Builders of small presses, dispensing machines and test rigs need a short, strong axis that they can bolt in as one unit. Our buyer supplies such builders from stock and expects to sell about 3,000 a year. The product is a screw-driven linear slide with its own stepper motor. It carries the builder's tool plate and is positioned by the builder's controller and driver.

The slide works indoors and dry, at 10 to 40 °C, behind the machine's own guards and bolted to a metal frame. It may run for hours at full thrust without a pause. Builders want to replace a worn screw and keep the motor.

The maker builds stepper motors of 42 mm frame, and its lamination dies and winding line must serve unchanged. Slides are assembled by hand, with no time for lining parts up with gauges.

| Item | Target or limit |
|---|---|
| Usable travel | 80 mm |
| Thrust at the tool plate | 375 N up to 30 mm/s |
| Top speed | 60 mm/s, with 150 N |
| Load pressing on the tool plate | 355 N (36 kg) |
| Travel per full motor step | 0.02 mm or finer |
| Supply | 24 V, at most 24 W |
| Size without loose cable | 220 x 55 x 65 mm (length, width, height) |
| Mass | 1.0 kg |
| Machine's threads | M3, two rows 32 mm apart, four in each at 40 mm pitch; screwed from above |
| Tool plate | four M3 screws on 25 x 32 mm, seated 46 mm above the machine's surface |
| Home signal | before the end of travel, on 5 to 24 V |
| Tug on the motor cable | 50 N |
| Works cost | 95 euros |

**Design reasoning**

**What 375 N asks of a 42 mm motor**

The dies fix the motor's frame, so the screw has to suit its torque. I count on 156 N mm up to 900 rpm at 24 V and 1.3 A, and 217 N mm at rest. Both are estimates until a motor is measured.

A ball screw of 2 mm lead, at 90% efficiency, needs 375 x 2 / (2π x 0.9) = 133 N mm, and 30 mm/s is 900 rpm. A plain lead screw of the same pitch, at about 40%, would need about 300 N mm. A ball screw of 4 mm lead would need 265 N mm. Both stall. A 1 mm lead would have to turn at 3,600 rpm for 60 mm/s, where a stepper has little torque left. So it is an 8 x 2 ball screw, and a full step of 1.8° moves the table 0.01 mm.

**Fitting the travel into 220 mm**

A motor folded beside the slide makes it 84 mm wide, and one folded beneath makes it over 80 mm high. The motor therefore stands in line. A coupling takes about 25 mm, which would bring this layout to 223 mm before the screw has a support bearing of its own. So the screw is carried by the rotor.

The length adds up as motor 34, motor plate 15, nut flange with its screw heads 7.5, carriage 50, travel 81.5 and end plate 10: 198 mm.

**One rail under the screw**

Two 8 mm shafts held only at their ends, over the 139 mm between the plates, would bend 0.24 mm under 355 N at mid span if their ends can tilt. A 15 mm miniature profile rail is held down along its whole length. A second block would add 42 mm of carriage, which breaks the length limit, and would raise the cost of a dear bought part. One block of standard length does the work.

The tool face is 11 mm above the screw, so thrust tips the block with 375 x 11 = 4.1 N m. The 355 N load over one pair of tool screws adds 355 x 16 = 5.7 N m. Catalogues give such a block about 20 N m.

**Catching the thrust inside the motor**

A usual 5 x 16 x 5 motor bearing has a static rating of about 0.7 kN at best, and only half of that is allowed along the axis. That is below 375 N. I use two 7900 angular contact bearings, 10 x 22 x 6, each good for 1.4 kN along the axis. Their 22 mm outside still leaves 2 mm of spigot wall inside the stator's 26 mm bore.

A threaded ring in the rear cap preloads them through a shim. A wave washer would yield under the thrust and let the screw move. The far tip of the screw runs in a 695 bearing whose outer ring floats, so heat can lengthen the screw.

**A screw that can be changed**

Pressing or bonding the screw into the rotor would be cheaper, but a worn screw would then take the motor with it. Instead its 6 mm journal slips into a rotor sleeve, and an M3 screw from behind draws its shoulder tight. At 1 N m that screw clamps with about 1.7 kN. With 375 N pulling the joint apart, and a friction of 0.15, the shoulder still holds 0.15 x 1,290 N x 3.65 mm = 0.7 N m, against the motor's 0.22. A hexagon behind the journal catches the screw if it ever slips.

The sleeve is turned from non-magnetic 303 stainless steel, because a magnetic one would short the rotor magnet between its two cores.

**An air gap of 0.08 mm**

The torque depends on a gap of 0.08 mm a side between rotor and stator. Each cap therefore has its bearing seat and its spigot cut in one set-up, within a zone of 0.02 mm, and the spigots sit in the stator's ground bore.

The caps are die-cast in A380, since each is a shell round a hub; this asks for 1.5° of draft outside and 3° inside. The 32 stator sheets and 22 rotor sheets are stamped in 0.5 mm M400-50A. Two moulded PA6-GF30 insulators line the slots and carry the eight coils.

**Lining up without gauges**

Base, both plates and carriage are milled from 6061-T6 and anodised. Casting them would add four dies and still leave the same bores and threads to machine, which doesn't suit the cost limit at 3,000 a year. A steel base of the same size would add about 270 g and break the mass limit.

The rail lies against a raised edge on the base, cut in one set-up with the dowel holes. Each plate stands on two dowels. The carriage has its own edge for the guide block, and the nut's ground body centres in a 14 H7 bore. Nothing is clocked by hand. How far all tolerances together can put the nut off the screw's line must still be worked out.

Thrust tips the motor plate with 375 N x 27 mm. Its two M4 screws are 7.2 mm from the tipping edge, inside the chamfer, so they share about 1,400 N.

**Home signal and leads**

A slotted optical switch sits on the left of the motor plate, with its fork in a pocket, and a bent steel flag on the carriage cuts its beam. The switch is fixed, so no cable moves.

The motor's leads meet a small board at the rear cap, under a moulded cover on the same side. A block moulded on the cable bears on the cover's front wall, so a tug goes into the cover and not into the solder.

**Order of assembly and service**

- The stator is wound, the rotor is built on its sleeve, and the caps close round them.
- The tip bearing is pressed on the screw, with the nut already on it, before the screw goes into the motor. The carriage then passes over it, since its 14 mm bore clears 13 mm, and is screwed to the nut.
- Motor, plate and screw go down on the base and guide block as one unit. The end plate follows, then flag and switch.
- To change a screw, take the slide off its machine and the tool plate off the carriage, remove the screws of the guide block and of both plates, and lift the drive and end plate off the dowels together. Slip off the end plate, peel off the rear label disc and take out the draw screw through the preload ring. Screw, nut and carriage then leave the motor together.

**Check against the brief**

- Travel: met. The stops are 81.5 mm apart, so the flag must trip no more than 1.5 mm before the near one.
- Thrust: to be tested. By the sums the motor stalls at about 441 N.
- 60 mm/s with 150 N: to be tested. It needs 53 N mm at 1,800 rpm, where I expect about 69.
- Load of 355 N: met on static catalogue ratings, for a load that presses within the four tool screws. With the load at a corner and the thrust in the middle, they use 9.8 of 20 N m lengthwise, 4.4 of 45 sideways and 0.36 of 5.6 kN, together 0.65; the rail is supported at both ends of travel.
- Step: met, 0.01 of 0.02 mm.
- Supply: 24 V met. Power: to be tested. At 1.5 A a hot winding would take 10.5 W, which with about 3 in the iron and 12.5 into the screw makes 26 W. The rated current is therefore 1.3 A: the hot copper takes 10.5 x (1.3 / 1.5)² = 7.9 W, and the sum is 7.9 + 3 + 12.5 = 23.4 W. The iron's 3 W is a guess, so the hot motor's draw at full thrust, and at 60 mm/s where the iron takes more, must still be measured.
- Size: met, 198 x 50 x 56 mm of 220 x 55 x 65.
- Mass: met, 0.88 of 1.0 kg.
- Machine and tool-plate threads, tool height: met. The base has two rows of four M3 holes on 32 x 40 mm, open from above; the carriage has four M3 threads on 25 x 32 mm, at 46 mm.
- Home signal: met. The trip point can be set from 0.5 to 2.75 mm before the stop, and the switch takes 5 to 24 V.
- Cable tug: to be tested.
- Hours at full thrust: to be tested. I expect the winding to rise about 48 K on a metal frame, as copper and iron give off 10.9 W; at 1.5 A it would be 13.5 W and about 60 K. In a 40 °C room, 48 K makes 88 °C of class B's 130 °C. If the slide lies free, the winding may still reach its limit.
- Replaceable screw: met.
- Existing dies and winding line: not shown. The sheets and the coils of 40 turns must be compared with the maker's tools.
- Cost: not costed. The existing dies, the single guide block and the milled frame serve it. Quotes must be set against the 95 euros before release.

These weak spots stay open:

- The stops have no buffers. A runaway into the near one at full speed may put about 1.7 kN on a bearing good for 1.4, so the near stop needs a buffer; until it has one, the controller must prevent it.
- At their worst, all errors together would use 0.07 of the 0.08 mm air gap. Whether heat takes the rest has to be calculated.
- The screw is open to dirt. It needs a cover, unless the buyer confirms that the guards keep dirt off.
- A push of about 12 N bends the flag, which needs thicker sheet.
- The lives of ball screw and guide block at full thrust still have to be agreed with their suppliers.

**No brake under an upright load**

The screw can be back-driven and there is no brake, so an upright load falls when the current goes. The slide's instructions therefore forbid upright use unless the builder's machine holds the load without current. The buyer has yet to say whether builders want it upright; if so, a brake must be added.

design.py (build123d, millimetres) builds the pieces and their assembly, and ends with product, the parts list, where each made piece names the folder of its shop programs. Its other words: bodies: what moves as one, the first standing still; joins: how the copies of a body hold; joints: a tree, each at 0 in the pose drawn; stops: copies that meet at the end of a range; couples: gears, screws, belts and cables; cables: drawn only; order: each copy with the way it comes from, and how far; show: about six seconds of the product at work; stands: false if it is held, hung or bolted down; mounted: what a wall, door or bench holds; set: formed after fitting; in_place: wound, tied or threaded where it sits; carries: the load of its use; yearly: how many are made in a year; spec: the ratings, loads, sizes and flows of such a product; aside: pushed off its place meanwhile; drives: what moves each axis; tools: tool points with their payload; unit: two parts of one bought reducer or screw; tolerances: datums, sizes and fits that matter, by piece. Part 1 of 2:

FILE: design.py
"""NEMA 17 ball screw slide, 80 mm stroke. The screw runs along y from the motor's mounting face."""
from math import cos, pi, radians, sin, tan

from build123d import *


# Axis
WIDTH = 42
LENGTH = 164
AXIS_Z = 35
STROKE = 80
OVERRUN = 1  # from home, where the switch trips, to the hard stop
LEAD = 2
RUNNING_TORQUE, EFFICIENCY = 156, 0.9  # N mm up to 900 rpm, at 24 V and 1.3 A; the motor holds 217 at rest
THRUST = 375  # N, up to 30 mm/s; takes 133 N mm
SPEED = 60  # mm/s, with up to 150 N: a stepper's torque falls with speed
WATTS = 24  # at full thrust and 30 mm/s: 8 in the hot copper, 3 in the iron, 13 into the screw
LOAD = 355  # N
EDGE = 0.3
LEAD_IN = 0.4
MOULD_DRAFT = 1

# Screws and their holes
M25, M3, M4 = 2.5, 3, 4
PITCH = {M25: 0.45, M3: 0.5, M4: 0.7}
CLEAR = {M25: 2.8, M3: 3.4, M4: 4.5}
SINK = {M25: 5.2, M3: 6, M4: 7.5}
PAN_HEAD, PAN_CROWN = {M25: (5, 2.1), M3: (5.6, 2.4)}, {M25: 4, M3: 5}  # ISO 7045
CAP_HEAD = {M3: (5.5, 2.5), M4: (7, 3)}  # ISO 4762: head and key
WASHER_D, WASHER_BORE, WASHER_T = 7, 3.2, 0.5  # ISO 7089 M3
TAP_RUNOUT = 2  # pitches drilled beyond a thread

# Base
BASE_T = 8
MOUNT_D, MOUNT_SINK = 3.5, 3
MOUNT_ACROSS, MOUNT_PITCH, MOUNT_COUNT = 32, 40, 4
FOOT_SINK, FOOT_SCREW, FOOT_THREAD = 4.5, 12, 10  # plates are screwed on from below
MOTOR_FEET, END_FEET = 16, 24
DATUM_W, DATUM_H, DATUM_SHORT = 2, 1.5, 1  # the rail lies against this edge, which is cut in one set-up with the dowel holes
DATUM_PLACE = 0.02  # how far that edge may lie off its place to the dowel holes
DOWEL_D, DOWEL_L, MOTOR_DOWELS, END_DOWELS = 3, 8, 32, 36  # ISO 2338, two under each plate
DOWEL_PRESS, DOWEL_SLIP = 2.98, 3.02  # reamers for the base and the plate
DOWEL_REAMED, DOWEL_DRILL, DOWEL_DRILLED = 4.5, 2.8, 5.5
DOWEL_GUIDE_D, DOWEL_GUIDE = 3.1, 3.5  # leads a dowel in from below

# Motor plate; its face is NEMA 17
PLATE_T, PLATE_R = 15, 5
NEMA_HOLES, PILOT_D, PILOT_H = 31, 22, 2
PILOT_PLAY, PILOT_DEPTH, PLATE_BORE = 0.04, 2.5, 16
PLATE_SINK, MOTOR_SCREW = 2.5, 16  # leaves 1 between these screws and the tie screws
POCKET_REACH, POCKET_PLAY, POCKET_R = 10, 0.2, 2.2  # room for the switch's fork

# End plate
END_T, SHOULDER_Z, LOBE_R, END_R = 10, 29, 10, 5
WINDOW_PLAY, RELIEF_D = 0.2, 3
NIPPLE_ROOM_W, NIPPLE_ROOM = 6, 1.5  # so that the carriage meets the plate, and the grease nipple stays clear

# Miniature guide MGN15C, class H; its two ball circuits lie in the tracks
RAIL_W, RAIL_H, RAIL_PITCH, RAIL_HOLES = 15, 10, 40, 4
RAIL_HOLE_D, RAIL_SINK, RAIL_SCREW, RAIL_GAP = 3.5, 4.5, 10, 0.5
TRACK_Z, TRACK_R = 6.5, 1.5
GUIDE_H, BLOCK_CLEAR, BLOCK_W, BLOCK_L, STEEL_L, WIPER_T = 16, 4, 32, 42.1, 26.7, 2
BLOCK_ACROSS, BLOCK_ALONG, BLOCK_THREAD = 25, 20, 4
BLOCK_PLAY, RETURN_DROP = 0.05, 0.4
NIPPLE_L, NIPPLE_AF, NIPPLE_Z = 4.5, 4, 13
WIPER_SCREWS, WIPER_HEAD_D, WIPER_HEAD_H = 22, 3.5, 0.6

# Carriage
CARRIAGE_W, CARRIAGE_L, CARRIAGE_TOP, CARRIAGE_EDGE = 34, 50, 46, 0.5
LIP_L, LIP_H = 3, 3  # takes the nut's lowest screw
LOAD_ACROSS, LOAD_ALONG, LOAD_THREAD = 25, 32, 6
CARRIAGE_SINK = 9.5
BLOCK_DATUM_FROM = 12  # from here on an edge lies against the guide block's reference side

# Ball screw 0802 and its nut
SCREW_D, GROOVE_R, BALL_CIRCLE = 8, 0.65, 8.3
JOURNAL_D, JOURNAL_L, JOURNAL_PLAY = 6, 17.5, 0.02  # slips into the rotor sleeve
JOURNAL_LAND, JOURNAL_RELIEF = 6, 0.05  # behind its land the journal is thinner, where the pressed cores close the sleeve's bore
DRIVE_AF, DRIVE_L, DRIVE_PLAY = 5, 5, 0.2  # a hexagon keys the screw to the sleeve; it stands clear, so that the journal alone centres
DRAW_SCREW, DRAW_THREAD, DRAW_GAP = 10, 10.5, 0.5  # an M3 draws the screw's shoulder against the sleeve
DRAW_HEAD, DRAW_FLANGE, DRAW_KEY = (5.2, 1.65), (6.9, 0.7), 2  # ISO 7380-2
TIP_L, TIP_SLOT_W, TIP_SLOT_DEPTH = 9, 1, 1.5
CLIP_GROOVE, CLIP_D, CLIP_T, CLIP_PLAY = 4, 9, 0.7, 0.05  # DIN 6799
NUT_D, NUT_L, NUT_BORE = 14, 16, 8.1
NUT_PLAY = 0.02  # the nut's ground body is its pilot in the carriage
NUT_IN_LINE = 0.05  # the zone in which the axis of the nut's seat lies, from the guide block's face and edge
FLANGE_D, FLANGE_FLATS, FLANGE_T, FLANGE_CIRCLE = 29, 9, 4, 22  # three flats, and three holes between them
NUT_THREAD, LIP_SCREW, LIP_THREAD = 6.3, 8, 4.3
DEFLECTORS, DEFLECTOR_D, DEFLECTOR_T, DEFLECTOR_STEP, DEFLECTOR_SINK = 3, 4, 2, 3, 0.1

# Bearings: bore, inner ring, shield, outside, width
TIP_BEARING = (5, 7.6, 10.4, 13, 4)  # 695ZZ
MOTOR_BEARING = (10, 13.8, 18.4, 22, 6)  # 7900, angular contact, face to face; each bears 1.4 kN along the axis
SEAT_IN = 0.5  # the motor's bearings reach so far into the stator's bore
SHIELD_SINK, SHIELD_GAP = 0.3, 0.05

# Motor caps
FRONT_L, STACK_L, REAR_L = 8, 16, 10
CAP_CORNER, CAP_R, CAP_EDGE, BACK_R = 4, 1, 0.5, 0.6
OUTER_DRAFT = 1.5  # the caps' sides lean so that they leave the die
INNER_DRAFT, CAST_R = 3, 0.8
SPIGOT_H, SPIGOT_PLAY = 0.8, 0.02  # the hub centres the cap on the poles
ROOM_AF, ROOM_R, FRONT_ROOM, REAR_ROOM = 38.8, 1.5, 5.5, 6.5
IN_LINE = 0.02  # the zone round a cap's bearing seat in which its spigot's axis lies
HUB_D, FRONT_HOLE = 26.8, 17
NOTCH_W, LUG_X, LUG_Z, LUG_THREAD = 12.4, 16.3, 2.8, 5.8  # way out for the board, lugs for the cover
TIE_SINK, TIE_HEAD = 2.5, (5, 2.1)
TIE_SCREW = 27
RING_D, RING_PITCH, RING_L, RING_KEY = 18, 0.75, 3.3, 8  # preloads the bearings
SHIM_D, SHIM_BORE, SHIM_T, SHIM_ROOM = 21.9, 16, 1, 0.3  # DIN 988, from the ring to the bearing's outer ring

# Stator
SHEET_T = 0.5
STACK_D = 50
POLES, POLE_W, POLE_TEETH = 8, 3.4, 6
STATOR_BORE, SHOE_BACK, YOKE, SLOT_MOUTH, SLOT_R = 26, 14.1, 19, 1.4, 0.3
TOOTH_GAP, TOOTH_DEPTH = 1, 0.55  # between the teeth of stator and rotor
LOCK_D, LOCK_H, LOCK_PRESS, LOCK_AT = 1.5, 0.25, 0.02, (18.5, 11.5)  # half-sheared pegs lock each sheet to the next

# Insulators and coils
LINER_L, LINER_PLAY, LINER_INSET, LINER_DRAFT, LINER_R, LINER_MOUTH = 7.8, 0.1, 1.1, 0.6, 0.4, 2
CHEEK_T, CHEEK_AF, CHEEK_BORE = 0.9, 38, 28
RIM_H, HORN_H, HORN_T = 2.5, 3, 1
COIL_FROM, COIL_L, COIL_BUILD, WIRE_D = 15.3, 2.6, 2.2, 0.35
GUARD_H, HOOK_R, HOOK_D = 4.5, 17.4, 1.4  # at the front, the wires between the coils lie between pins and a high rim
POST_X, POST_SPAN, POST_D, POST_H = -19.2, 8.4, 2.2, 4
PEG_D, PEG_HOLE, PEG_HEAD_D, PEG_HEAD_H = 1.2, 1.4, 2.2, 0.6

# Connection board
BOARD_T, BOARD_R = 0.8, 0.6
BOARD_IN, BOARD_STEP, BOARD_OUT, BOARD_W, TONGUE_W = -14.2, -20.5, -26, 11.4, 8
WINDING_PAD_X, WINDING_PAD_PITCH, CORE_PITCH = -15.6, 1.8, 2
CORE_BOW = 1  # the cable's cores reach their pads in an S

# Rotor
ROTOR_TEETH, AIR_GAP, CORE_SHEETS, CORE_BORE, CORE_PRESS = 50, 0.08, 11, 11, 0.06
ROTOR_LOCKS, ROTOR_LOCK_R = 5, 8.5
MAGNET_D, MAGNET_BORE, MAGNET_T = 24, 11.2, 2
COLLAR_D, SEAT_SHORT, SPACER_BORE, BEARING_PRESS = 13, 0.1, 10.1, 0.005
DRAW_SINK_D, DRAW_SINK = 7.5, 4

# Cable cover
COVER_L, COVER_W, COVER_H = 13.5, 24, 8
COVER_SHOULDER, COVER_FOOT_W, COVER_TOP_W, COVER_BEVEL = 4, 20, 12, 2
NOSE_L, NOSE_W = 1.5, 11
COVER_HOLE_X, COVER_HOLES = 5, 17
COVER_FLOOR, COVER_SCREW = 1.6, 6
COVER_WALL, COVER_R, CHANNEL_W, SIDE_ROOM_X = 1.5, 0.6, 9.2, 8.8
LEDGE_T, LEDGE_GAP, LEDGE_PLAY = 1.3, 5.8, 0.2  # two ribs back the board's tongue
ANCHOR_X, ANCHOR_W, ANCHOR_PLAY = 10, 16, 0.1  # the block that is moulded on the cable, behind the cover's front wall
CABLE_LIFT = 0.4  # keeps the jacket off the warm stack
CABLE_D, CORE_D, SWITCH_CABLE_D, SWITCH_CORE_D = 5.8, 1.3, 2.7, 0.8

# Home switch and flag
SWITCH_W, SWITCH_L, SWITCH_FOOT, SWITCH_HOLES, SWITCH_HOLE_Y = 13.4, 12, 4.2, 8, 6
SWITCH_H, FORK_T, FORK_GAP, FORK_DEPTH, BEAM_IN = 12, 6, 5, 6.8, 2
SWITCH_HOLE_D, SWITCH_SCREW, SWITCH_THREAD = 3.2, 10, 7
FLAG_T, FLAG_BEND_R, FLAG_R = 1, 1.5, 0.8
FLAG_H, FLAG_BACK, FLAG_AHEAD = 6, 15, 5.5
TRIP_EARLIER, TRIP_LATER = 1.75, OVERRUN / 2  # the slot's travel: at either end the switch trips before the stop
FLAG_HOLE_Y, FLAG_HOLES, FLAG_THREAD = 7, 6, 5.8
BLADE_FROM, BLADE_W, FLAG_RELIEF = 2, 5.5, 1

# Labels
DISC_D, OVAL_L, OVAL_W, OVAL_Y, FILM_T = 20.5, 20, 12, -23, 0.1

# Sizes that follow
AXIS_H = AXIS_Z - BASE_T
PLATE_H = AXIS_H + WIDTH / 2
END_Y = LENGTH - END_T
RAIL_L = LENGTH - PLATE_T - 2 * RAIL_GAP
RAIL_Y = (PLATE_T + LENGTH) / 2
WINDOW_W, WINDOW_H = RAIL_W + 2 * WINDOW_PLAY, RAIL_H + WINDOW_PLAY
CARRIAGE_Y = PLATE_T + M3 + WASHER_T + FLANGE_T  # the nut's screw heads rest on the motor plate
CARRIAGE_Z = BASE_T + GUIDE_H
CARRIAGE_H = CARRIAGE_TOP - CARRIAGE_Z
NUT_Z = AXIS_Z - CARRIAGE_Z
BLOCK_Y = CARRIAGE_Y + CARRIAGE_L / 2
RETURN_L = (BLOCK_L - STEEL_L) / 2 - WIPER_T
MOTOR_L = FRONT_L + STACK_L + REAR_L
STACK_REAR, STACK_MID = -FRONT_L - STACK_L, -FRONT_L - STACK_L / 2
STACK_SHEETS = round(STACK_L / SHEET_T)
POLE_STEP, TOOTH_STEP = 360 / POLES, 360 / ROTOR_TEETH
ROTOR_D = STATOR_BORE - 2 * AIR_GAP
CORE_L = CORE_SHEETS * SHEET_T
ROTOR_L = 2 * CORE_L + MAGNET_T
SLEEVE_D, SEAT_D, SEAT_L = MOTOR_BEARING[0] + BEARING_PRESS, MOTOR_BEARING[3], MOTOR_BEARING[4]
TIP_D, TIP_SEAT_D, TIP_SEAT_L = TIP_BEARING[0], TIP_BEARING[3], TIP_BEARING[4]
FRONT_SEAT = SEAT_L - SEAT_IN
REAR_SEAT = FRONT_SEAT + SHIM_T + SHIM_ROOM
SLEEVE_REAR, SLEEVE_FRONT = STACK_REAR - FRONT_SEAT, FRONT_SEAT - FRONT_L
SLEEVE_L = SLEEVE_FRONT - SLEEVE_REAR
SPACER_L = (STACK_L - ROTOR_L) / 2 - SEAT_IN
CORE_FROM, COLLAR_FROM, COLLAR_TO = SEAT_L + SPACER_L + SEAT_SHORT, SEAT_L + SPACER_L + ROTOR_L, SLEEVE_L - SEAT_L
THREAD_L = END_Y - SLEEVE_FRONT
SOCKET_L = JOURNAL_L + DRAW_GAP
DATUM_FROM, DATUM_TO = PLATE_T + DATUM_SHORT, END_Y - DATUM_SHORT
CABLE_H = CABLE_LIFT + CABLE_D / 2
CABLE_X = -WIDTH / 2 - CABLE_H
FLAG_SLOT = FLAG_HOLES + M25 + TRIP_EARLIER + TRIP_LATER
FLAG_SLOT_Y = FLAG_HOLE_Y + (TRIP_EARLIER - TRIP_LATER) / 2
FLAG_HOLE_Z = (FLAG_T - FLAG_H) / 2  # from the screw's axis
BLADE_TO = CARRIAGE_Y - PLATE_T + FORK_T / 2 + OVERRUN  # cuts the beam at home
ON_FLOOR = (Align.CENTER, Align.CENTER, Align.MIN)
UPRIGHT = (Align.CENTER, Align.MIN)


def polar(radius, angle):
    return radius * cos(radians(angle)), radius * sin(radians(angle))


def pair(span, y):
    return [(-span / 2, y), (span / 2, y)]


def grid(across, along, y=0, rows=2):
    return [at for row in range(rows) for at in pair(across, y + along * (row - (rows - 1) / 2))]


def both_sides(half):
    """A closed outline from its half on one side of the first axis."""
    return [*half, *[(u, -v) for u, v in reversed(half) if v]]


# Hole patterns
MOUNT_AT = grid(MOUNT_ACROSS, MOUNT_PITCH, LENGTH / 2, MOUNT_COUNT)
RAIL_AT = [(0, RAIL_Y + RAIL_PITCH * (k - (RAIL_HOLES - 1) / 2)) for k in range(RAIL_HOLES)]
FEET_AT = pair(MOTOR_FEET, PLATE_T / 2) + pair(END_FEET, END_Y + END_T / 2)
DOWEL_AT = pair(MOTOR_DOWELS, PLATE_T / 2) + pair(END_DOWELS, END_Y + END_T / 2)
NEMA_AT = grid(NEMA_HOLES, NEMA_HOLES)
BLOCK_AT = grid(BLOCK_ACROSS, BLOCK_ALONG, CARRIAGE_L / 2)
LOAD_AT = grid(LOAD_ACROSS, LOAD_ALONG, CARRIAGE_L / 2)
FLANGE_AT = [polar(FLANGE_CIRCLE / 2, angle) for angle in (30, 150, 270)]
FLAG_AT = [FLAG_HOLE_Y - FLAG_HOLES / 2, FLAG_HOLE_Y + FLAG_HOLES / 2]
STATOR_LOCKS_AT = grid(2 * LOCK_AT[0], 2 * LOCK_AT[1]) + grid(2 * LOCK_AT[1], 2 * LOCK_AT[0])
ROTOR_LOCKS_AT = [polar(ROTOR_LOCK_R, k * 360 / ROTOR_LOCKS) for k in range(ROTOR_LOCKS)]
STATOR_GAPS = [pole * POLE_STEP + (k + 1 - POLE_TEETH / 2) * TOOTH_STEP for pole in range(POLES) for k in range(POLE_TEETH - 1)]
POST_AT = [(POST_X, -POST_SPAN / 2), (POST_X, POST_SPAN / 2)]
WINDING_PADS = [(WINDING_PAD_X, k * WINDING_PAD_PITCH) for k in (0.5, -0.5, 1.5, -1.5)]  # A+, A-, B+, B-
CORE_PADS = [(CABLE_X + CORE_BOW + u * CORE_PITCH / 2, v * CORE_PITCH / 2) for u in (1, -1) for v in (1, -1)]


def forward(y, x=0, z=AXIS_Z):
    """A place whose z points to the end plate."""
    return Location((x, y, z), (-90, 0, 0))


def rearward(y, x=0, z=AXIS_Z):
    """A place whose z points to the back of the motor."""
    return Location((x, y, z), (90, 0, 0))


def leftward(x, y, z):
    """A place whose z points to the cable side, and whose x runs along the screw."""
    return Plane((x, y, z), x_dir=(0, 1, 0), z_dir=(-1, 0, 0)).location


def tapped_hole(size, depth):
    Hole(size / 2, depth)
    Hole((size - PITCH[size]) / 2, depth + TAP_RUNOUT * PITCH[size])


def seat(diameter, depth, lead_in=LEAD_IN):
    """A bore with a chamfer at its mouth."""
    Hole(diameter / 2, depth)
    Cone(diameter / 2, diameter / 2 + lead_in, lead_in, align=(Align.CENTER, Align.CENTER, Align.MAX), mode=Mode.SUBTRACT)


def foot_holes(screws, dowels):
    with Locations(*pair(screws, 0)):
        tapped_hole(M4, FOOT_THREAD)
    with Locations(*pair(dowels, 0)):
        Hole(DOWEL_SLIP / 2, DOWEL_REAMED)
        Hole(DOWEL_DRILL / 2, DOWEL_DRILLED)


# Frame

def make_base():
    with BuildPart() as base:
        Box(WIDTH, LENGTH, BASE_T, align=(Align.CENTER, Align.MIN, Align.MIN))
        chamfer(base.edges().filter_by(Plane.XY), EDGE)
        with Locations((RAIL_W / 2, DATUM_FROM, BASE_T)):  # for the reference side of an MGN15 rail
            Box(DATUM_W, DATUM_TO - DATUM_FROM, DATUM_H, align=Align.MIN)
        chamfer(base.edges().group_by(Axis.Z)[-1], EDGE)
        with Locations(Plane.XY.offset(BASE_T)):
            with Locations(*MOUNT_AT):
                CounterBoreHole(MOUNT_D / 2, SINK[M3] / 2, MOUNT_SINK)
            with Locations(*RAIL_AT):
                Hole(M3 / 2)
            with Locations(*DOWEL_AT):
                Hole(DOWEL_PRESS / 2)
        with Locations(*[Location((x, y, 0), (180, 0, 0)) for x, y in FEET_AT]):
            CounterBoreHole(CLEAR[M4] / 2, SINK[M4] / 2, FOOT_SINK)
        with Locations(*DOWEL_AT):
            Hole(DOWEL_GUIDE_D / 2, DOWEL_GUIDE)
    return base.part


def make_motor_plate():
    with BuildPart() as plate:
        with BuildSketch(Plane.XZ) as outline:
            Rectangle(WIDTH, PLATE_H, align=UPRIGHT)
            fillet(outline.vertices().group_by(Axis.Y)[-1], PLATE_R)
        extrude(amount=-PLATE_T)
        chamfer(plate.edges().filter_by(Plane.XZ), EDGE)
        with BuildSketch(Plane.XZ.offset(-PLATE_T)):
            with Locations((-WIDTH / 2, AXIS_H)):
                RectangleRounded(2 * POCKET_REACH, SWITCH_W + 2 * POCKET_PLAY, POCKET_R)
        extrude(amount=FORK_T + POCKET_PLAY, mode=Mode.SUBTRACT)
        with Locations(rearward(0, z=AXIS_H)):
            seat(PILOT_D, PILOT_DEPTH)
        with Locations(forward(PLATE_T, z=AXIS_H)):
            seat(PLATE_BORE, PLATE_T)
            with Locations(*NEMA_AT):
                CounterBoreHole(CLEAR[M3] / 2, SINK[M3] / 2, PLATE_SINK)
        with Locations(Location((0, PLATE_T / 2, 0), (180, 0, 0))):
            foot_holes(MOTOR_FEET, MOTOR_DOWELS)
        with Locations(leftward(-WIDTH / 2, SWITCH_HOLE_Y, AXIS_H)):
            with GridLocations(0, SWITCH_HOLES, 1, 2):
                tapped_hole(M25, SWITCH_THREAD)
    return plate.part


def make_end_plate():
    shoulder = SHOULDER_Z - BASE_T
    with BuildPart() as plate:
        with BuildSketch(Plane.XZ) as outline:
            Rectangle(WIDTH, shoulder, align=UPRIGHT)
            Rectangle(2 * LOBE_R, AXIS_H, align=UPRIGHT)
            with Locations((0, AXIS_H)):
                Circle(LOBE_R)
            fillet(outline.vertices().filter_by_position(Axis.Y, shoulder - EDGE, shoulder + EDGE), END_R)
        extrude(amount=-END_T)
        chamfer(plate.edges().filter_by(Plane.XZ), EDGE)
        with BuildSketch(Plane.XZ):  # the window clears the rail: the dowels place the plate
            Rectangle(WINDOW_W, WINDOW_H, align=UPRIGHT)
            with Locations(*pair(RAIL_W, RAIL_H)):
                Circle(RELIEF_D / 2)
        extrude(amount=-END_T, mode=Mode.SUBTRACT)
        with BuildSketch(Plane.XZ):
            SlotCenterPoint((0, RAIL_H), (0, NIPPLE_Z), NIPPLE_ROOM_W)
        extrude(amount=-NIPPLE_ROOM, mode=Mode.SUBTRACT)
        with Locations(rearward(0, z=AXIS_H), forward(END_T, z=AXIS_H)):
            seat(TIP_SEAT_D, END_T)  # H7 for a 695 bearing, whose outer ring floats
        with Locations(Location((0, END_T / 2, 0), (180, 0, 0))):
            foot_holes(END_FEET, END_DOWELS)
    return plate.part


def make_carriage():
    with BuildPart() as carriage:
        with Locations((0, 0, -LIP_H)):
            Box(CARRIAGE_W, CARRIAGE_L, CARRIAGE_H + LIP_H, align=(Align.CENTER, Align.MIN, Align.MIN))
        chamfer(carriage.edges().filter_by(Axis.Z), CARRIAGE_EDGE)
        chamfer(carriage.edges().group_by(Axis.Z)[-1], CARRIAGE_EDGE)
        with BuildSketch(Plane.XY.offset(-DATUM_H)):
            with Locations((0, LIP_L)):
                Rectangle(CARRIAGE_W, CARRIAGE_L, align=UPRIGHT)
        extrude(amount=DATUM_H - LIP_H, mode=Mode.SUBTRACT)
        with BuildSketch():
            with Locations((0, LIP_L)):
                Rectangle(CARRIAGE_W, CARRIAGE_L, align=UPRIGHT)
            with Locations((BLOCK_W / 2, BLOCK_DATUM_FROM)):  # the edge for an MGN15C block
                Rectangle(CARRIAGE_W, CARRIAGE_L, align=Align.MIN, mode=Mode.SUBTRACT)
        extrude(amount=-DATUM_H, mode=Mode.SUBTRACT)
        with Locations(rearward(0, z=NUT_Z)):
            seat(NUT_D, CARRIAGE_L)  # H7, right through: at the far stop it clears the tip bearing
            with Locations(*FLANGE_AT[:2]):
                tapped_hole(M3, NUT_THREAD)
            with Locations(FLANGE_AT[2]):
                tapped_hole(M3, LIP_THREAD)
        with Locations(Plane.XY.offset(CARRIAGE_H)):
            with Locations(*BLOCK_AT):  # MGN15C pattern
                CounterBoreHole(CLEAR[M3] / 2, SINK[M3] / 2, CARRIAGE_SINK)
            with Locations(*LOAD_AT):
                tapped_hole(M3, LOAD_THREAD)
        with Locations(*[leftward(-CARRIAGE_W / 2, y, NUT_Z + FLAG_HOLE_Z) for y in FLAG_AT]):
            tapped_hole(M25, FLAG_THREAD)
    return carriage.part


def make_flag():
    """Origin: on the carriage's side, at its motor end and the height of the screw."""
    top = FLAG_T / 2
    bend_z = -top - FLAG_BEND_R
    with BuildPart() as flag:
        with BuildSketch(Plane.YZ) as leg:
            Polygon((-FLAG_AHEAD, top - FLAG_H), (FLAG_BACK, top - FLAG_H), (FLAG_BACK, top), (FLAG_RELIEF - BLADE_FROM, top),
                    (FLAG_RELIEF - BLADE_FROM, bend_z), (-FLAG_AHEAD, bend_z), align=None)
            fillet(leg.vertices().filter_by(lambda v: v.X > 0 or v.Y < bend_z - FLAG_R), FLAG_R)
            with Locations((FLAG_RELIEF / 2 - BLADE_FROM, bend_z)):
                Circle(FLAG_RELIEF / 2, mode=Mode.SUBTRACT)
            with Locations((FLAG_SLOT_Y, FLAG_HOLE_Z)):  # the slot sets the trip point
                SlotOverall(FLAG_SLOT, CLEAR[M25], mode=Mode.SUBTRACT)
        extrude(amount=-FLAG_T)
        with BuildSketch(Plane.XY.offset(bend_z)):
            with Locations((0, -BLADE_FROM)):
                Rectangle(FLAG_T, FLAG_AHEAD - BLADE_FROM, align=Align.MAX)
        revolve(axis=Axis((FLAG_BEND_R, 0, bend_z), (0, 1, 0)), revolution_arc=90)
        with BuildSketch(Plane.XY.offset(-top)) as blade:
            inner, vane = BLADE_W - FLAG_T, -FLAG_AHEAD - FLAG_RELIEF
            Polygon((-FLAG_T, -BLADE_TO), (inner, -BLADE_TO), (inner, -BLADE_FROM), (FLAG_BEND_R, -BLADE_FROM), (FLAG_BEND_R, vane),
                    (-FLAG_T, vane), align=None)
            corners = blade.vertices().group_by(Axis.X)
            fillet(corners[0] + corners[-1], FLAG_R)
        extrude(amount=FLAG_T)
    return flag.part


# Motor housing: z = 0 is the face on the stack

def cap_skin(length, rounded=False):
    with BuildPart() as skin:
        with BuildSketch() as outline:
            Rectangle(WIDTH, WIDTH)
            chamfer(outline.vertices(), CAP_CORNER)
            fillet(outline.vertices(), CAP_R)
        extrude(amount=length, taper=OUTER_DRAFT)
        if rounded:
            fillet(skin.edges().group_by(Axis.Z)[-1], BACK_R)
        else:
            chamfer(skin.edges().group_by(Axis.Z)[-1], CAP_EDGE)
    return skin.part


def cap_hub(depth):
    """Holds the bearing."""
    with BuildPart() as hub:
        with BuildSketch(Plane.XY.offset(-SPIGOT_H)):
            Circle(HUB_D / 2)
        extrude(amount=SPIGOT_H + depth)
        draft(hub.faces().filter_by(GeomType.CYLINDER), Plane.XY.offset(-SPIGOT_H), -INNER_DRAFT)
    return hub.part


def cap_room(depth, notched=False):
    """The hollow for the coil heads, round the hub."""
    with BuildPart() as room:
        with BuildSketch() as plan:
            RegularPolygon(ROOM_AF / 2, POLES, major_radius=False, rotation=POLE_STEP / 2)
            if notched:
                with Locations((-LUG_X, 0)):
                    Rectangle(WIDTH, WIDTH, align=(Align.MAX, Align.CENTER), mode=Mode.SUBTRACT)
            fillet(plan.vertices(), ROOM_R)
        extrude(amount=depth, taper=INNER_DRAFT)
        if notched:
            with BuildSketch():
                Rectangle(STACK_D / 2, NOTCH_W, align=(Align.MAX, Align.CENTER))
            extrude(amount=depth, taper=INNER_DRAFT)
            with BuildSketch() as over_lugs:
                RegularPolygon(ROOM_AF / 2, POLES, major_radius=False, rotation=POLE_STEP / 2)
                fillet(over_lugs.vertices(), ROOM_R)
            extrude(amount=LUG_Z, taper=INNER_DRAFT)
        add(cap_hub(depth), mode=Mode.SUBTRACT)
        fillet(room.edges().group_by(Axis.Z)[-1], CAST_R)
    return room.part


def spigot_and_seat(seat_to):
    spigot = (STATOR_BORE - SPIGOT_PLAY) / 2
    with BuildSketch(Plane.XZ) as step:
        Polygon((spigot - EDGE, -SPIGOT_H), (WIDTH / 2, -SPIGOT_H), (WIDTH / 2, 0), (spigot, 0), (spigot, EDGE - SPIGOT_H), align=None)
    revolve(step.sketch, Axis.Z, mode=Mode.SUBTRACT)
    with Locations(Location((0, 0, -SPIGOT_H), (180, 0, 0))):
        seat(SEAT_D, SPIGOT_H + seat_to)  # H7 for a 7900 bearing


def make_front_cap():
    with BuildPart() as cap:
        add(cap_skin(FRONT_L))
        add(cap_hub(0))
        with Locations((0, 0, FRONT_L)):
            Cylinder((PILOT_D - PILOT_PLAY) / 2, PILOT_H, align=ON_FLOOR)  # NEMA 17 pilot
        chamfer(cap.edges().group_by(Axis.Z)[-1], LEAD_IN)
        add(cap_room(FRONT_ROOM), mode=Mode.SUBTRACT)
        spigot_and_seat(FRONT_SEAT)
        Hole(FRONT_HOLE / 2)
        with Locations(*NEMA_AT):  # tie screws from behind, mounting screws from the front
            Hole(M3 / 2)
    return cap.part


def make_rear_cap():
    with BuildPart() as cap:
        add(cap_skin(REAR_L, rounded=True))
        add(cap_hub(0))
        add(cap_room(REAR_ROOM, notched=True), mode=Mode.SUBTRACT)
        spigot_and_seat(REAR_SEAT)
        Hole(RING_D / 2)
        with Locations((0, 0, REAR_L)):
            with Locations(*NEMA_AT):
                CounterBoreHole(CLEAR[M3] / 2, SINK[M3] / 2, TIE_SINK)
        with Locations(leftward(-WIDTH / 2, 0, REAR_L - COVER_HOLE_X)):
            with Locations(*pair(COVER_HOLES, 0)):
                tapped_hole(M25, LUG_THREAD)
    return cap.part


def make_preload_ring():
    """z = 0 bears on the shim."""
    with BuildPart() as ring:
        Cylinder(RING_D / 2, RING_L, align=ON_FLOOR)
        chamfer(ring.edges().filter_by(GeomType.CIRCLE), LEAD_IN)
        with BuildSketch():
            RegularPolygon(RING_KEY / 2, 6, major_radius=False)
        extrude(amount=RING_L, mode=Mode.SUBTRACT)
    return ring.part


# Stator

def slot_corners(inset=0):
    """A winding slot that lies along x, between two poles."""
    half = radians(POLE_STEP / 2)
    side, shoe, yoke = POLE_W / 2 + inset, SHOE_BACK + inset, YOKE - inset
    return both_sides([(shoe, side / cos(half) - shoe * tan(half)),
                       (yoke * cos(half) + side * sin(half), side * cos(half) - yoke * sin(half)),
                       (yoke / cos(half), 0)])


def slots(inset, radius):
    with BuildSketch() as sketch:
        with PolarLocations(0, POLES, POLE_STEP / 2):
            Polygon(*slot_corners(inset), align=None)
        fillet(sketch.vertices(), radius)
    return sketch.sketch


def slot_mouths(width):
    with BuildSketch() as sketch:
        with PolarLocations(SHOE_BACK, POLES, POLE_STEP / 2):
            Rectangle(POLE_W, width)
    return sketch.sketch


def stator_sheet():
    with BuildSketch() as sheet:
        Rectangle(WIDTH, WIDTH)
        Circle(STACK_D / 2, mode=Mode.INTERSECT)
        Circle(STATOR_BORE / 2, mode=Mode.SUBTRACT)
        add(slots(0, SLOT_R), mode=Mode.SUBTRACT)
        add(slot_mouths(SLOT_MOUTH), mode=Mode.SUBTRACT)
        with Locations(*[Rot(Z=angle) * Pos(STATOR_BORE / 2, 0) for angle in STATOR_GAPS]):
            SlotOverall(2 * TOOTH_DEPTH, TOOTH_GAP, mode=Mode.SUBTRACT)
        with Locations(*NEMA_AT):
            Circle(CLEAR[M3] / 2, mode=Mode.SUBTRACT)
    return sheet.sketch


def interlocks(places):
    with Locations(*places):
        Cylinder((LOCK_D + LOCK_PRESS) / 2, SHEET_T + LOCK_H, align=ON_FLOOR)
        Hole(LOCK_D / 2, LOCK_H)


def make_stator_lamination():
    with BuildPart() as lamination:
        extrude(stator_sheet(), SHEET_T)
        interlocks(STATOR_LOCKS_AT)
    return lamination.part


def make_stator_end_lamination():
    """The last sheet is pierced for its neighbour's pegs, so that the stack ends flat."""
    with BuildPart() as lamination:
        extrude(stator_sheet(), SHEET_T)
        with Locations(*STATOR_LOCKS_AT):
            Hole(LOCK_D / 2)
    return lamination.part


def slot_liner():
    with BuildPart() as liner:
        with BuildSketch() as section:
            Polygon(*slot_corners(LINER_PLAY), align=None)
            Polygon(*slot_corners(LINER_INSET), align=None, mode=Mode.SUBTRACT)
            fillet(section.vertices(), LINER_R)
            with Locations((SHOE_BACK, 0)):
                Rectangle(POLE_W, LINER_MOUTH, mode=Mode.SUBTRACT)
        extrude(amount=LINER_L, dir=(0, 0, 1))
        draft(liner.faces().filter_by(Plane.XY, reverse=True), Plane.XY, LINER_DRAFT)
    return liner.part


def insulator_body(rim):
    """z = 0 lies on the stack; the liners reach down its slots."""
    with BuildPart() as insulator:
        with BuildSketch() as outside:
            RegularPolygon(CHEEK_AF / 2, POLES, major_radius=False, rotation=POLE_STEP / 2)
            fillet(outside.vertices(), ROOM_R)
        extrude(amount=rim, taper=LINER_DRAFT)
        with BuildSketch(Plane.XY.offset(CHEEK_T)) as inside:
            RegularPolygon(YOKE - LINER_INSET, POLES, major_radius=False, rotation=POLE_STEP / 2)
            fillet(inside.vertices(), LINER_R)
        extrude(amount=rim, taper=-LINER_DRAFT, mode=Mode.SUBTRACT)
        Cylinder(CHEEK_BORE / 2 + HORN_T, HORN_H, align=ON_FLOOR)
        Hole(CHEEK_BORE / 2)
        extrude(slots(LINER_INSET, LINER_R), CHEEK_T, mode=Mode.SUBTRACT)
        with PolarLocations(0, POLES, POLE_STEP / 2):
            add(slot_liner(), rotation=(180, 0, 0))
        extrude(slot_mouths(LINER_MOUTH), HORN_H, mode=Mode.SUBTRACT)
    return insulator.part


def make_front_insulator():
    """A pin stands over each slot; the wires from coil to coil are hooked behind the pins, inside the rim."""
    with BuildPart() as insulator:
        add(insulator_body(GUARD_H))
        with BuildSketch():
            with PolarLocations(HOOK_R, POLES, POLE_STEP / 2):
                Rectangle(CHEEK_AF / 2 - HOOK_R + HORN_T, HOOK_D, align=(Align.MIN, Align.CENTER))
        extrude(amount=CHEEK_T)
        with BuildSketch():
            with PolarLocations(HOOK_R, POLES, POLE_STEP / 2):
                Circle(HOOK_D / 2)
        extrude(amount=GUARD_H, taper=MOULD_DRAFT)
    return insulator.part


def make_rear_insulator(staked=True):
    """It has two posts, whose pegs are melted over the board."""
    with BuildPart() as insulator:
        add(insulator_body(RIM_H))
        with BuildSketch():
            with Locations(*POST_AT):
                Circle(POST_D / 2)
        extrude(amount=POST_H, taper=MOULD_DRAFT)
        with Locations(*[(x, y, POST_H) for x, y in POST_AT]):
            if staked:
                Cylinder(PEG_D / 2, BOARD_T, align=ON_FLOOR)
                with Locations((0, 0, BOARD_T)):
                    Cylinder(PEG_HEAD_D / 2, PEG_HEAD_H, align=ON_FLOOR)
            else:
                Cylinder(PEG_D / 2, BOARD_T + PEG_HEAD_H * (PEG_HEAD_D / PEG_D) ** 2, align=ON_FLOOR)
    return insulator.part


def make_coil():
    """Wound round a pole that points along x."""
    wide, long = POLE_W + 2 * LINER_INSET, STACK_L + 2 * CHEEK_T
    with BuildPart() as coil:
        with BuildSketch(Plane.YZ):
            RectangleRounded(wide + 2 * COIL_BUILD, long + 2 * COIL_BUILD, COIL_BUILD)
            Rectangle(wide, long, mode=Mode.SUBTRACT)
        extrude(amount=COIL_L)
        fillet(coil.edges().filter_by(Plane.YZ), LINER_R)
    return coil.part


def board_corners():
    return both_sides([(BOARD_IN, BOARD_W / 2), (BOARD_STEP, BOARD_W / 2), (BOARD_STEP, TONGUE_W / 2), (BOARD_OUT, TONGUE_W / 2)])


def make_connection_board():
    with BuildPart() as board:
        with BuildSketch() as outline:
            Polygon(*board_corners(), align=None)
            fillet(outline.vertices(), BOARD_R)
        extrude(amount=BOARD_T)
        with Locations(*POST_AT):
            Hole(PEG_HOLE / 2)
    return board.part


# Rotor

def make_rotor_sleeve():
    """z = 0 is the rear end. Both journals are k5 for 7900 bearings; the cores' seat is knurled, and its crests ground to size."""
    with BuildPart() as sleeve:
        with Locations((0, 0, CORE_FROM)):
            Cylinder((CORE_BORE + CORE_PRESS) / 2, COLLAR_FROM - CORE_FROM, align=ON_FLOOR)
        chamfer(sleeve.edges().group_by(Axis.Z)[0], EDGE)
        with Locations((0, 0, COLLAR_FROM)):
            Cylinder(COLLAR_D / 2, COLLAR_TO - COLLAR_FROM, align=ON_FLOOR)
        Cylinder(SLEEVE_D / 2, SLEEVE_L, align=ON_FLOOR)
        with Locations((0, 0, SLEEVE_L)):
            Hole(JOURNAL_D / 2, SOCKET_L)
        Hole(DRAW_SINK_D / 2, DRAW_SINK)
        rims = sleeve.edges().filter_by(GeomType.CIRCLE).group_by(Axis.Z)
        chamfer(rims[0] + rims[-1], EDGE)
        with BuildSketch():
            RegularPolygon(DRIVE_AF / 2, 6, major_radius=False)
        extrude(amount=SLEEVE_L, mode=Mode.SUBTRACT)
    return sleeve.part


def rotor_gaps():
    with BuildSketch() as sketch:
        with PolarLocations(ROTOR_D / 2, ROTOR_TEETH):
            SlotOverall(2 * TOOTH_DEPTH, TOOTH_GAP)
    return sketch.sketch


def make_rotor_lamination():
    with BuildPart() as lamination:
        with BuildSketch():
            Circle(ROTOR_D / 2)
            add(rotor_gaps(), mode=Mode.SUBTRACT)
            Circle(CORE_BORE / 2, mode=Mode.SUBTRACT)
        extrude(amount=SHEET_T)
        interlocks(ROTOR_LOCKS_AT)
    return lamination.part


def make_rotor_resin():
    """Fills the tooth gaps of both cores and the groove over the magnet."""
    with BuildPart() as resin:
        Cylinder(ROTOR_D / 2, MAGNET_T)
        Hole(MAGNET_D / 2)
        for start, turn in ((MAGNET_T / 2, 0), (-ROTOR_L / 2, TOOTH_STEP / 2)):
            with BuildSketch(Plane.XY.offset(start)):
                add(rotor_gaps(), rotation=turn)
                Circle(ROTOR_D / 2, mode=Mode.INTERSECT)
            extrude(amount=CORE_L)
    return resin.part


def make_ring(outside, bore, length):
    with BuildPart() as ring:
        Cylinder(outside / 2, length, align=ON_FLOOR)
        Hole(bore / 2)
    return ring.part


def make_rotor_spacer():
    return make_ring(COLLAR_D, SPACER_BORE, SPACER_L)


# Cable cover: x runs forward from the motor's back, z out from its side

def cover_section(inset=0):
    slant = inset * tan(radians(45 / 2))
    half = [(COVER_W, -COVER_WALL), (COVER_W, COVER_SHOULDER - inset), (COVER_FOOT_W / 2 - slant, COVER_SHOULDER - inset),
            (COVER_TOP_W / 2 - slant, COVER_H - inset)]
    with BuildSketch(Plane.YZ) as section:
        Polygon(*half, *[(-y, z) for y, z in reversed(half)], align=None)
    return section.sketch


def cover_skin():
    sag = REAR_L * tan(radians(OUTER_DRAFT))  # the underside follows the rear cap's draft
    front = COVER_L + NOSE_L
    with BuildPart() as skin:
        with BuildSketch(Plane.XY.offset(-2 * sag)):
            Polygon(*both_sides([(front, NOSE_W / 2), (COVER_L, NOSE_W / 2), (COVER_L, COVER_W / 2), (COVER_BEVEL, COVER_W / 2),
                                 (0, COVER_TOP_W / 2)]), align=None)
        extrude(amount=COVER_H + COVER_WALL, taper=MOULD_DRAFT)
        extrude(cover_section(), front, mode=Mode.INTERSECT)
        with BuildSketch(Plane.XZ):
            Polygon((0, -sag), (REAR_L, 0), (front, 0), (front, COVER_H), (COVER_BEVEL, COVER_H), (0, COVER_SHOULDER), align=None)
        extrude(amount=COVER_W, both=True, mode=Mode.INTERSECT)
    return skin.part


def cover_room():
    """Room for the board's tongue and the strain relief, and the cable's notch."""
    ledge = REAR_L - POST_H + LEDGE_PLAY
    front, side, nose = COVER_L - COVER_WALL, COVER_W / 2 - COVER_WALL, NOSE_W / 2 - COVER_WALL
    with BuildPart() as room:
        with BuildSketch(Plane.XY.offset(-COVER_WALL / 2)) as plan:
            Polygon(*both_sides([(front + NOSE_L, nose), (front, nose), (front, side), (SIDE_ROOM_X, side), (SIDE_ROOM_X, CHANNEL_W / 2),
                                 (ledge + LEDGE_T, CHANNEL_W / 2), (ledge + LEDGE_T, LEDGE_GAP / 2), (ledge, LEDGE_GAP / 2),
                                 (ledge, CHANNEL_W / 2), (COVER_WALL, CHANNEL_W / 2)]), align=None)
            fillet(plan.vertices(), COVER_R)
        extrude(amount=COVER_H, dir=(0, 0, 1))
        draft(room.faces().filter_by(Plane.XY, reverse=True), Plane.XY, MOULD_DRAFT)
        extrude(cover_section(COVER_WALL), COVER_L + NOSE_L, mode=Mode.INTERSECT)
        with BuildSketch(Plane.XZ):
            with Locations((COVER_WALL, COVER_SHOULDER)):
                Polygon((0, 0), (COVER_BEVEL, COVER_H - COVER_SHOULDER), (0, COVER_H - COVER_SHOULDER), align=None)
        extrude(amount=COVER_W, both=True, mode=Mode.SUBTRACT)
        with BuildSketch(Plane.YZ.offset(front)):
            with Locations((0, CABLE_H)):
                Circle(CABLE_D / 2)
                y, z = polar(CABLE_D / 2, INNER_DRAFT)
                flare = CABLE_D * tan(radians(INNER_DRAFT))
                Polygon((y, z), (-y, z), (-y - flare, z - CABLE_D), (y + flare, z - CABLE_D), align=None)
        extrude(amount=2 * COVER_WALL + NOSE_L)
    return room.part


def make_cable_cover():
    with BuildPart() as cover:
        add(cover_skin())
        add(cover_room(), mode=Mode.SUBTRACT)
        wells = [(COVER_HOLE_X, side * COVER_HOLES / 2) for side in (-1, 1)]
        with BuildSketch(Plane.XY.offset(COVER_FLOOR)):
            with Locations(*wells):
                Circle(SINK[M25] / 2)
        extrude(amount=COVER_H, taper=-MOULD_DRAFT, mode=Mode.SUBTRACT)
        with Locations(*wells):
            Hole(CLEAR[M25] / 2)
    return cover.part


# Bought parts

def make_strain_relief():
    """Comes moulded on the cable's jacket, and lies in the cover's frame. Its wings bear on the cover's front wall."""
    front, nose = COVER_L - COVER_WALL - ANCHOR_PLAY, NOSE_W / 2 - COVER_WALL - ANCHOR_PLAY
    with BuildPart() as relief:
        with BuildSketch() as plan:
            Polygon(*both_sides([(front + NOSE_L, nose), (front, nose), (front, ANCHOR_W / 2), (ANCHOR_X, ANCHOR_W / 2)]), align=None)
            fillet(plan.vertices(), COVER_R)
        extrude(amount=COVER_H, dir=(0, 0, 1))
        draft(relief.faces().filter_by(Plane.XY, reverse=True), Plane.XY, MOULD_DRAFT)
        extrude(cover_section(COVER_WALL), COVER_L + NOSE_L, mode=Mode.INTERSECT)
        with Locations(Location((0, 0, CABLE_H), (0, 90, 0))):
            Hole(CABLE_D / 2)
    return relief.part


def make_ball_screw():
    """Rolled 8 x 2, right-handed, with machined ends. z = 0 is the shoulder at the rotor sleeve."""
    with BuildPart() as groove:
        with BuildLine():
            Helix(LEAD, LEAD, BALL_CIRCLE / 2)
        with BuildSketch(Plane.XZ):
            with Locations((BALL_CIRCLE / 2, 0)):
                Circle(GROOVE_R)
        sweep(is_frenet=True)
    with BuildPart() as screw:
        Cylinder(SCREW_D / 2, THREAD_L, align=ON_FLOOR, rotation=(0, 0, 90))
        with Locations((0, 0, -JOURNAL_L)):
            Cylinder((JOURNAL_D - JOURNAL_PLAY - JOURNAL_RELIEF) / 2, JOURNAL_L, align=ON_FLOOR)
        with Locations((0, 0, -JOURNAL_LAND)):
            Cylinder((JOURNAL_D - JOURNAL_PLAY) / 2, JOURNAL_LAND, align=ON_FLOOR)
        with Locations((0, 0, THREAD_L)):
            Cylinder((TIP_D + BEARING_PRESS) / 2, TIP_L, align=ON_FLOOR)
        rims = screw.edges().filter_by(GeomType.CIRCLE).sort_by(Axis.Z)
        chamfer([rims[0], rims[-1]], LEAD_IN)
        with BuildSketch(Plane.XY.offset(-JOURNAL_L - DRIVE_L)):
            RegularPolygon((DRIVE_AF - DRIVE_PLAY) / 2, 6, major_radius=False)
        extrude(amount=DRIVE_L + LEAD_IN)
        chamfer(screw.edges().group_by(Axis.Z)[0], EDGE)
        with Locations(Location((0, 0, -JOURNAL_L - DRIVE_L), (180, 0, 0))):
            tapped_hole(M3, DRAW_THREAD)
        with Locations((0, 0, THREAD_L + TIP_SEAT_L)):
            add(make_ring(SCREW_D, CLIP_GROOVE, CLIP_T + CLIP_PLAY), mode=Mode.SUBTRACT)
        with Locations((0, 0, THREAD_L + TIP_L)):
            Box(TIP_SLOT_W, SCREW_D, 2 * TIP_SLOT_DEPTH, mode=Mode.SUBTRACT)
        turns = int(THREAD_L / LEAD) - 1  # the rolled groove stops short of both shoulders
        with Locations(*[(0, 0, THREAD_L - LEAD * (k + 1.5)) for k in range(turns)]):
            add(groove.part, mode=Mode.SUBTRACT, clean=False)
    return screw.part


def deflector_places():
    return [Pos(Z=-DEFLECTOR_STEP * (k + 1)) * Rot(Z=90 + k * 360 / DEFLECTORS) for k in range(DEFLECTORS)]


def make_deflector():
    with BuildPart() as plug:
        with BuildSketch(Plane.YZ.offset(NUT_D / 2 - DEFLECTOR_T)):
            Circle(DEFLECTOR_D / 2)
        extrude(amount=DEFLECTOR_T)
        Cylinder(NUT_D / 2 - DEFLECTOR_SINK, NUT_L, mode=Mode.INTERSECT)
    return plug.part

def make_ball_nut():
    """z = 0 is the face of the flange that bears on the carriage."""
    with BuildPart() as nut:
        with BuildSketch():
            Circle(FLANGE_D / 2)
            RegularPolygon(FLANGE_FLATS, len(FLANGE_AT), major_radius=False, rotation=30, mode=Mode.INTERSECT)
        extrude(amount=FLANGE_T)
        with BuildSketch():
            Circle((NUT_D - NUT_PLAY) / 2)
        extrude(amount=FLANGE_T - NUT_L)
        chamfer(nut.edges().group_by(Axis.Z)[0], LEAD_IN)
        Hole(NUT_BORE / 2)
        with Locations(*FLANGE_AT):
            Hole(CLEAR[M3] / 2)
        with Locations(*[place * Pos(NUT_D / 2, 0) * Rot(Y=90) for place in deflector_places()]):
            Hole(DEFLECTOR_D / 2, DEFLECTOR_T)
    return nut.part


def rail_section(play=0):
    with BuildSketch() as section:
        Rectangle(RAIL_W + 2 * play, RAIL_H + play, align=UPRIGHT)
        chamfer(section.vertices(), LEAD_IN)
        with Locations(*pair(RAIL_W, TRACK_Z)):
            Circle(TRACK_R - play, mode=Mode.SUBTRACT)
    return section.sketch


def make_rail():
    with BuildPart() as rail:
        extrude(Plane.XZ * rail_section(), RAIL_L / 2, both=True)
        with Locations(*[(x, y - RAIL_Y, RAIL_H) for x, y in RAIL_AT]):
            CounterBoreHole(RAIL_HOLE_D / 2, SINK[M3] / 2, RAIL_SINK)
    return rail.part


def block_section(drop=0):
    with BuildSketch(Plane.XZ) as section:
        with Locations((0, BLOCK_CLEAR)):
            Rectangle(BLOCK_W - 2 * drop, GUIDE_H - BLOCK_CLEAR - drop, align=UPRIGHT)
        chamfer(section.vertices(), LEAD_IN)
        add(rail_section(BLOCK_PLAY), mode=Mode.SUBTRACT)
    return section.sketch


def make_guide_block():
    with BuildPart() as block:
        extrude(block_section(), STEEL_L / 2, both=True)
        with Locations(*[(x, y, GUIDE_H) for x, y in grid(BLOCK_ACROSS, BLOCK_ALONG)]):
            Hole(M3 / 2, BLOCK_THREAD)
    return block.part


def make_return_cap():
    with BuildPart() as cap:
        extrude(block_section(RETURN_DROP), RETURN_L)
    return cap.part


def make_wiper():
    with BuildPart() as wiper:
        extrude(block_section(RETURN_DROP), WIPER_T)
        with BuildSketch(Plane.XZ.offset(WIPER_T)):  # two steel screws hold it; their heads are drawn with it
            with Locations(*pair(WIPER_SCREWS, NIPPLE_Z)):
                Circle(WIPER_HEAD_D / 2)
                for turn in (0, 90):
                    Rectangle(WIPER_HEAD_D * 0.6, WIPER_HEAD_D / 7, rotation=turn, mode=Mode.SUBTRACT)
        extrude(amount=WIPER_HEAD_H)
    return wiper.part


def make_grease_nipple():
    with BuildPart() as nipple:
        Cylinder(NIPPLE_AF * 0.6, NIPPLE_L, align=ON_FLOOR)
        chamfer(nipple.edges().group_by(Axis.Z)[-1], NIPPLE_AF / 4)
        with BuildSketch():
            RegularPolygon(NIPPLE_AF / 2, 6, major_radius=False)
        extrude(amount=NIPPLE_L, mode=Mode.INTERSECT)
        Hole(NIPPLE_AF / 8)
    return nipple.part


def make_inner_ring(bore, inner, shield, outside, width):
    return make_ring(inner, bore, width)


def make_outer_ring(bore, inner, shield, outside, width):
    with BuildPart() as ring:
        add(make_ring(outside, inner + 2 * SHIELD_GAP, width))
        with Locations((0, 0, 0), (0, 0, width)):
            Hole(shield / 2, SHIELD_SINK)
    return ring.part


def make_e_clip():
    with BuildPart() as clip:
        with BuildSketch():
            Circle(CLIP_D / 2)
            Circle(CLIP_GROOVE / 2, mode=Mode.SUBTRACT)
            Polygon(*both_sides([(CLIP_D / 2, CLIP_GROOVE * 0.6), (0, CLIP_GROOVE * 0.36)]), align=None, mode=Mode.SUBTRACT)
            with PolarLocations(CLIP_GROOVE * 0.55, 2, 125, 220):
                SlotOverall(CLIP_GROOVE * 0.6, CLIP_GROOVE * 0.4, rotation=90, mode=Mode.SUBTRACT)
        extrude(amount=CLIP_T)
    return clip.part


def make_home_switch():
    """L-shaped fork sensor. z = 0 lies on the plate's side, x = 0 at its face; the fork reaches into the plate."""
    tips = SWITCH_FOOT - SWITCH_H
    with BuildPart() as switch:
        with BuildSketch(Plane.XZ):
            Polygon((0, SWITCH_FOOT), (-SWITCH_L, SWITCH_FOOT), (-SWITCH_L, 0), (-FORK_T, 0), (-FORK_T, tips), (0, tips), align=None)
        extrude(amount=SWITCH_W / 2, both=True)
        with Locations((-FORK_T / 2, 0, tips)):
            Box(FORK_T, FORK_GAP, FORK_DEPTH, align=ON_FLOOR, mode=Mode.SUBTRACT)
            with Locations((0, 0, BEAM_IN)):  # the beam's windows
                Box(2 * LEAD_IN, FORK_GAP + 2 * EDGE, BEAM_IN / 2, mode=Mode.SUBTRACT)
        with Locations((0, FORK_GAP / 2, SWITCH_FOOT / 4)):  # the lamp's window
            Box(2 * EDGE, BEAM_IN / 2, BEAM_IN / 2, mode=Mode.SUBTRACT)
        with Locations((SWITCH_HOLE_Y - PLATE_T, 0)):
            with GridLocations(0, SWITCH_HOLES, 1, 2):
                Hole(SWITCH_HOLE_D / 2)
    return switch.part


def make_rear_disc():
    with BuildPart() as disc:
        Cylinder(DISC_D / 2, FILM_T, align=ON_FLOOR)
    return disc.part


def make_oval_label():
    """Stuck across the seam of stack and rear cap, which lies at y = 0."""
    sag = OVAL_W * tan(radians(OUTER_DRAFT))
    with BuildPart() as label:
        with BuildSketch(Plane.YZ):
            Polygon((-OVAL_W, -sag), (0, 0), (OVAL_W, 0), (OVAL_W, FILM_T), (0, FILM_T), (-OVAL_W, FILM_T - sag), align=None)
        extrude(amount=OVAL_L, both=True)
        with BuildSketch():
            with Locations((0, OVAL_Y - STACK_REAR)):
                Ellipse(OVAL_L / 2, OVAL_W / 2)
        extrude(amount=OVAL_W, both=True, mode=Mode.INTERSECT)
    return label.part


def make_dowel():
    with BuildPart() as dowel:
        Cylinder(DOWEL_D / 2, DOWEL_L, align=ON_FLOOR)
        chamfer(dowel.edges().filter_by(GeomType.CIRCLE), EDGE)
    return dowel.part


def make_socket_screw(size, length):
    head, key = CAP_HEAD[size]
    with BuildPart() as screw:
        Cylinder(head / 2, size, align=ON_FLOOR)
        with Locations((0, 0, -length)):
            Cylinder(size / 2, length, align=ON_FLOOR)
        rims = screw.edges().filter_by(GeomType.CIRCLE).sort_by(Axis.Z)
        chamfer([rims[0], rims[-1]], size / 10)
        with BuildSketch(Plane.XY.offset(size)):
            RegularPolygon(key / 2, 6, major_radius=False)
        extrude(amount=-0.55 * size, mode=Mode.SUBTRACT)
    return screw.part


def make_draw_screw():
    (head, high), (flange, thick) = DRAW_HEAD, DRAW_FLANGE
    with BuildPart() as screw:
        Cylinder(head / 2, high, align=ON_FLOOR)
        fillet(screw.edges().group_by(Axis.Z)[-1], high / 2)
        Cylinder(flange / 2, thick, align=ON_FLOOR)
        with Locations((0, 0, -DRAW_SCREW)):
            Cylinder(M3 / 2, DRAW_SCREW, align=ON_FLOOR)
        chamfer(screw.edges().group_by(Axis.Z)[0], EDGE)
        with BuildSketch(Plane.XY.offset(high)):
            RegularPolygon(DRAW_KEY / 2, 6, major_radius=False)
        extrude(amount=thick / 2 - high, mode=Mode.SUBTRACT)
    return screw.part


def make_pan_screw(size, length, small_head=None):
    head, high = small_head or PAN_HEAD[size]
    with BuildPart() as screw:
        Cylinder(head / 2, high, align=ON_FLOOR)
        with Locations((0, 0, high - PAN_CROWN[size])):
            Sphere(PAN_CROWN[size], mode=Mode.INTERSECT)
        fillet(screw.edges().filter_by(GeomType.CIRCLE).filter_by(Plane.XY).sort_by(Axis.Z)[-1], high / 4)
        with Locations((0, 0, -length)):
            Cylinder(size / 2, length, align=ON_FLOOR)
        chamfer(screw.edges().group_by(Axis.Z)[0], size / 10)
        for plane in (Plane.XZ, Plane.YZ):
            with BuildSketch(plane):
                Polygon((size / 6, high / 3), (size * 0.55, high), (-size * 0.55, high), (-size / 6, high / 3), align=None)
            extrude(amount=size / 8, both=True, mode=Mode.SUBTRACT)
    return screw.part


if __name__ == "__main__":
    stator_lamination, rotor_lamination, coil = make_stator_lamination(), make_rotor_lamination(), make_coil()
    inner_ring, outer_ring = make_inner_ring(*MOTOR_BEARING), make_outer_ring(*MOTOR_BEARING)
    return_cap, wiper, deflector, dowel = make_return_cap(), make_wiper(), make_deflector(), make_dowel()
    washer = make_ring(WASHER_D, WASHER_BORE, WASHER_T)
    socket_m3, socket_m4 = make_socket_screw(M3, RAIL_SCREW), make_socket_screw(M4, FOOT_SCREW)
    pan_m3, pan_m25 = make_pan_screw(M3, MOTOR_SCREW), make_pan_screw(M25, COVER_SCREW)
    tie_screw, switch_screw = make_pan_screw(M3, TIE_SCREW, TIE_HEAD), make_pan_screw(M25, SWITCH_SCREW)
    on_rail = Location((0, BLOCK_Y, BASE_T))
    on_flange = [rearward(CARRIAGE_Y - FLANGE_T) * Pos(x, y) for x, y in FLANGE_AT]
    on_cover = leftward(-WIDTH / 2, -MOTOR_L, AXIS_Z)
    bearing_places = [forward(SLEEVE_FRONT - SEAT_L), forward(SLEEVE_REAR)]
    core_places = [forward(STACK_MID), rearward(STACK_MID) * Rot(Z=TOOTH_STEP / 2)]  # half a tooth apart
    assembly = Compound(children=[
        Location() * make_base(),  # Base-1
        Location((0, 0, BASE_T)) * make_motor_plate(),  # Motor plate-1
        Location((0, END_Y, BASE_T)) * make_end_plate(),  # End plate-1
        *[Location((x, y, BASE_T - DOWEL_L / 2)) * dowel for x, y in DOWEL_AT],  # Dowel
        *[Location((x, y, FOOT_SINK), (180, 0, 0)) * socket_m4 for x, y in FEET_AT],  # Plate screw
        Location((0, RAIL_Y, BASE_T)) * make_rail(),  # Rail-1
        *[Location((x, y, BASE_T + RAIL_H - RAIL_SINK)) * socket_m3 for x, y in RAIL_AT],  # Rail screw
        on_rail * make_guide_block(),  # Guide block-1
        *[on_rail * Rot(Z=turn) * Pos(0, -STEEL_L / 2) * return_cap for turn in (0, 180)],  # Return cap
        *[on_rail * Rot(Z=turn) * Pos(0, WIPER_T - BLOCK_L / 2) * wiper for turn in (0, 180)],  # Wiper
        forward(BLOCK_Y + BLOCK_L / 2, z=BASE_T + NIPPLE_Z) * make_grease_nipple(),  # Grease nipple-1
        Location((0, CARRIAGE_Y, CARRIAGE_Z)) * make_carriage(),  # Carriage-1
        *[Location((x, CARRIAGE_Y + y, CARRIAGE_TOP - CARRIAGE_SINK)) * pan_m3 for x, y in BLOCK_AT],  # Carriage screw
        forward(SLEEVE_FRONT) * make_ball_screw(),  # Ball screw-1
        rearward(CARRIAGE_Y) * make_ball_nut(),  # Ball nut-1
        *[rearward(CARRIAGE_Y) * place * deflector for place in deflector_places()],  # Deflector
        *[place * washer for place in on_flange],  # Flange washer
        *[place * Pos(Z=WASHER_T) * socket_m3 for place in on_flange[:2]],  # Flange screw
        on_flange[2] * Pos(Z=WASHER_T) * make_socket_screw(M3, LIP_SCREW),  # Lower flange screw-1
        forward(END_Y) * make_inner_ring(*TIP_BEARING),  # Tip bearing inner ring-1
        forward(END_Y) * make_outer_ring(*TIP_BEARING),  # Tip bearing outer ring-1
        forward(END_Y + TIP_SEAT_L) * Rot(Z=-90) * make_e_clip(),  # E-clip-1
        forward(-FRONT_L) * make_front_cap(),  # Front cap-1
        rearward(STACK_REAR) * make_rear_cap(),  # Rear cap-1
        *[rearward(TIE_SINK - MOTOR_L) * Pos(x, y) * tie_screw for x, y in NEMA_AT],  # Tie screw
        *[forward(PLATE_T - PLATE_SINK) * Pos(x, y) * pan_m3 for x, y in NEMA_AT],  # Motor screw
        *[forward(STACK_REAR + k * SHEET_T) * stator_lamination for k in range(STACK_SHEETS - 1)],  # Stator lamination
        forward(-FRONT_L - SHEET_T) * make_stator_end_lamination(),  # Stator end lamination-1
        forward(-FRONT_L) * make_front_insulator(),  # Front insulator-1
        rearward(STACK_REAR) * make_rear_insulator(),  # Rear insulator-1
        *[rearward(STACK_MID) * Rot(Z=k * POLE_STEP) * Pos(COIL_FROM, 0) * coil for k in range(POLES)],  # Coil
        rearward(STACK_REAR - POST_H) * make_connection_board(),  # Connection board-1
